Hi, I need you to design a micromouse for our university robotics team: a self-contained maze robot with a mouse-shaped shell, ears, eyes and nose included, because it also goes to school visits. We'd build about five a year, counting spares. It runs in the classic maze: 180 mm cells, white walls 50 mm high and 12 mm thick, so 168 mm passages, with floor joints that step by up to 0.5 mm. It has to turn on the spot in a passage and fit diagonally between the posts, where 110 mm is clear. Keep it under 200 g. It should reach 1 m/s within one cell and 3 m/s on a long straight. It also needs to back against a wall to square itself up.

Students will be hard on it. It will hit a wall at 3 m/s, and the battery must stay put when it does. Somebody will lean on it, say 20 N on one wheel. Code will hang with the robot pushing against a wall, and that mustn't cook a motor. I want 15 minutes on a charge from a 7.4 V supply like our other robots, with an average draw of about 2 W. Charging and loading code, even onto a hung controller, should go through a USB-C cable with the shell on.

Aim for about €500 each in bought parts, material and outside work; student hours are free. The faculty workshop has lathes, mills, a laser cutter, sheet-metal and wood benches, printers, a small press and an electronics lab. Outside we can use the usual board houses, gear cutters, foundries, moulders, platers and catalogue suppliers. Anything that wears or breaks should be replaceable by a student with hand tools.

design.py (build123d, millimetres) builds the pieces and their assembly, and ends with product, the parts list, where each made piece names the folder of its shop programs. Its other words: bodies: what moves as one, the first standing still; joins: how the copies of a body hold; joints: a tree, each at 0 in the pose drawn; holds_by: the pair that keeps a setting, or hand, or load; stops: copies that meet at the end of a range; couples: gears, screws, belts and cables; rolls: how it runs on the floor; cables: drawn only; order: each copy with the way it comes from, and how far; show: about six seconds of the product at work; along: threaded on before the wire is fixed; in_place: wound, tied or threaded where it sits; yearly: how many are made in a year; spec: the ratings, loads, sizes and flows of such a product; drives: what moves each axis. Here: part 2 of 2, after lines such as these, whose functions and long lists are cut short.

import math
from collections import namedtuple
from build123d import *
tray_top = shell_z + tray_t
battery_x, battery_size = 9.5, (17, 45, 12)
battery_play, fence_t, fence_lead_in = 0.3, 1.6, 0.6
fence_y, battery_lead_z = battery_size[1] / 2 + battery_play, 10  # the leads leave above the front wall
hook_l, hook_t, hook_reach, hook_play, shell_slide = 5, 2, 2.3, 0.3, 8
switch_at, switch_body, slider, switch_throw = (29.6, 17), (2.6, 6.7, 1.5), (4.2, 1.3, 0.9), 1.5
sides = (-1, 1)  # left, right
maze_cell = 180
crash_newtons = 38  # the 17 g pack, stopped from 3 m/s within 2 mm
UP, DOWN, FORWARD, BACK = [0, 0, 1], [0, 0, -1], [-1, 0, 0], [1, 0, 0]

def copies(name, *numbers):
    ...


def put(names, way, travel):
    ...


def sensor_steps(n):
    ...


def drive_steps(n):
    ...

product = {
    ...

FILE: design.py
    "order": [
        {"put": ["Chassis board-1"]},
        put("USB socket-1", UP, 5), put(["Power switch-1", "Switch slider-1"], UP, 5),
        put([*copies("Socket strip", 1, 2), *copies("Motor socket", 1, 2), "Serial socket-1", "Battery socket-1"], UP, 5),
        put(copies("Lead contact", *range(1, 17)), UP, 5),
        *[sensor_steps(n) for n in (1, 2, 3, 4)],
        *[put(f"@sensor {n}", UP, 5) for n in (1, 2, 3, 4)],
        put(copies("Holder screw", 1, 2, 3, 4), UP, 18), put(copies("Lock nut", 1, 2, 3, 4), DOWN, 5),
        put(copies("Skid", 1, 2), DOWN, 4), put(copies("Skid screw", 1, 2), UP, 18),
        *drive_steps(1), *drive_steps(2),
        put("@drive 1", UP, 25), put("@drive 2", UP, 25), put(copies("Bracket screw", 1, 2, 3, 4), DOWN, 12),
        put(copies("Motor plug", 1, 2), UP, 20),
        {"group": "controller", "steps": [{"put": ["Controller board-1"]}, put(copies("Pin strip", 1, 2), DOWN, 5), put(["Serial socket-2", "Debug socket-1"], UP, 5)]},
        put("@controller", UP, 20), put(copies("Serial plug", 1, 2), UP, 20),
        {"group": "cradle", "steps": [{"put": ["Cradle-1"]}, put(copies("Insert", 1, 2), BACK, 6)]},
        put("@cradle", UP, 25), put(copies("Tray screw", 1, 2, 3, 4), UP, 16), put(copies("Foot screw", 1, 2), UP, 35), put(copies("Lock nut", 5, 6), DOWN, 8),
        put("Battery-1", UP, 12), {"put": ["Battery strap-1"], "in_place": "wound"}, put("Battery plug-1", UP, 30),
        {"put": ["Shell-1"], "path": [[shell_slide, 0, 0], [0, 0, 20]]}, put(copies("Shell screw", 1, 2), BACK, 8),
    ],
    "show": [{"light": True, "seconds": 0.5}, {"move": {"roll": maze_cell / 2}, "seconds": 1.5}, {"light": True, "seconds": 0.5}, {"move": {"roll": maze_cell}, "seconds": 1},
             {"move": {"roll": 0}, "seconds": 2}, {"move": {"power": switch_throw}, "seconds": 0.5}],
    # the grams are my estimate: 192 for the pieces and 6 for the small electronic parts and wires
    "spec": {"grams": 198, "volts": 7.4, "watts": 2, "run_hours": 0.25,
             "loads": [{"on": "Cradle-1", "newtons": crash_newtons / 2, "way": FORWARD, "at": [battery_x - battery_play, side * fence_y / 2, tray_top + battery_size[2] / 2]} for side in sides]},
}
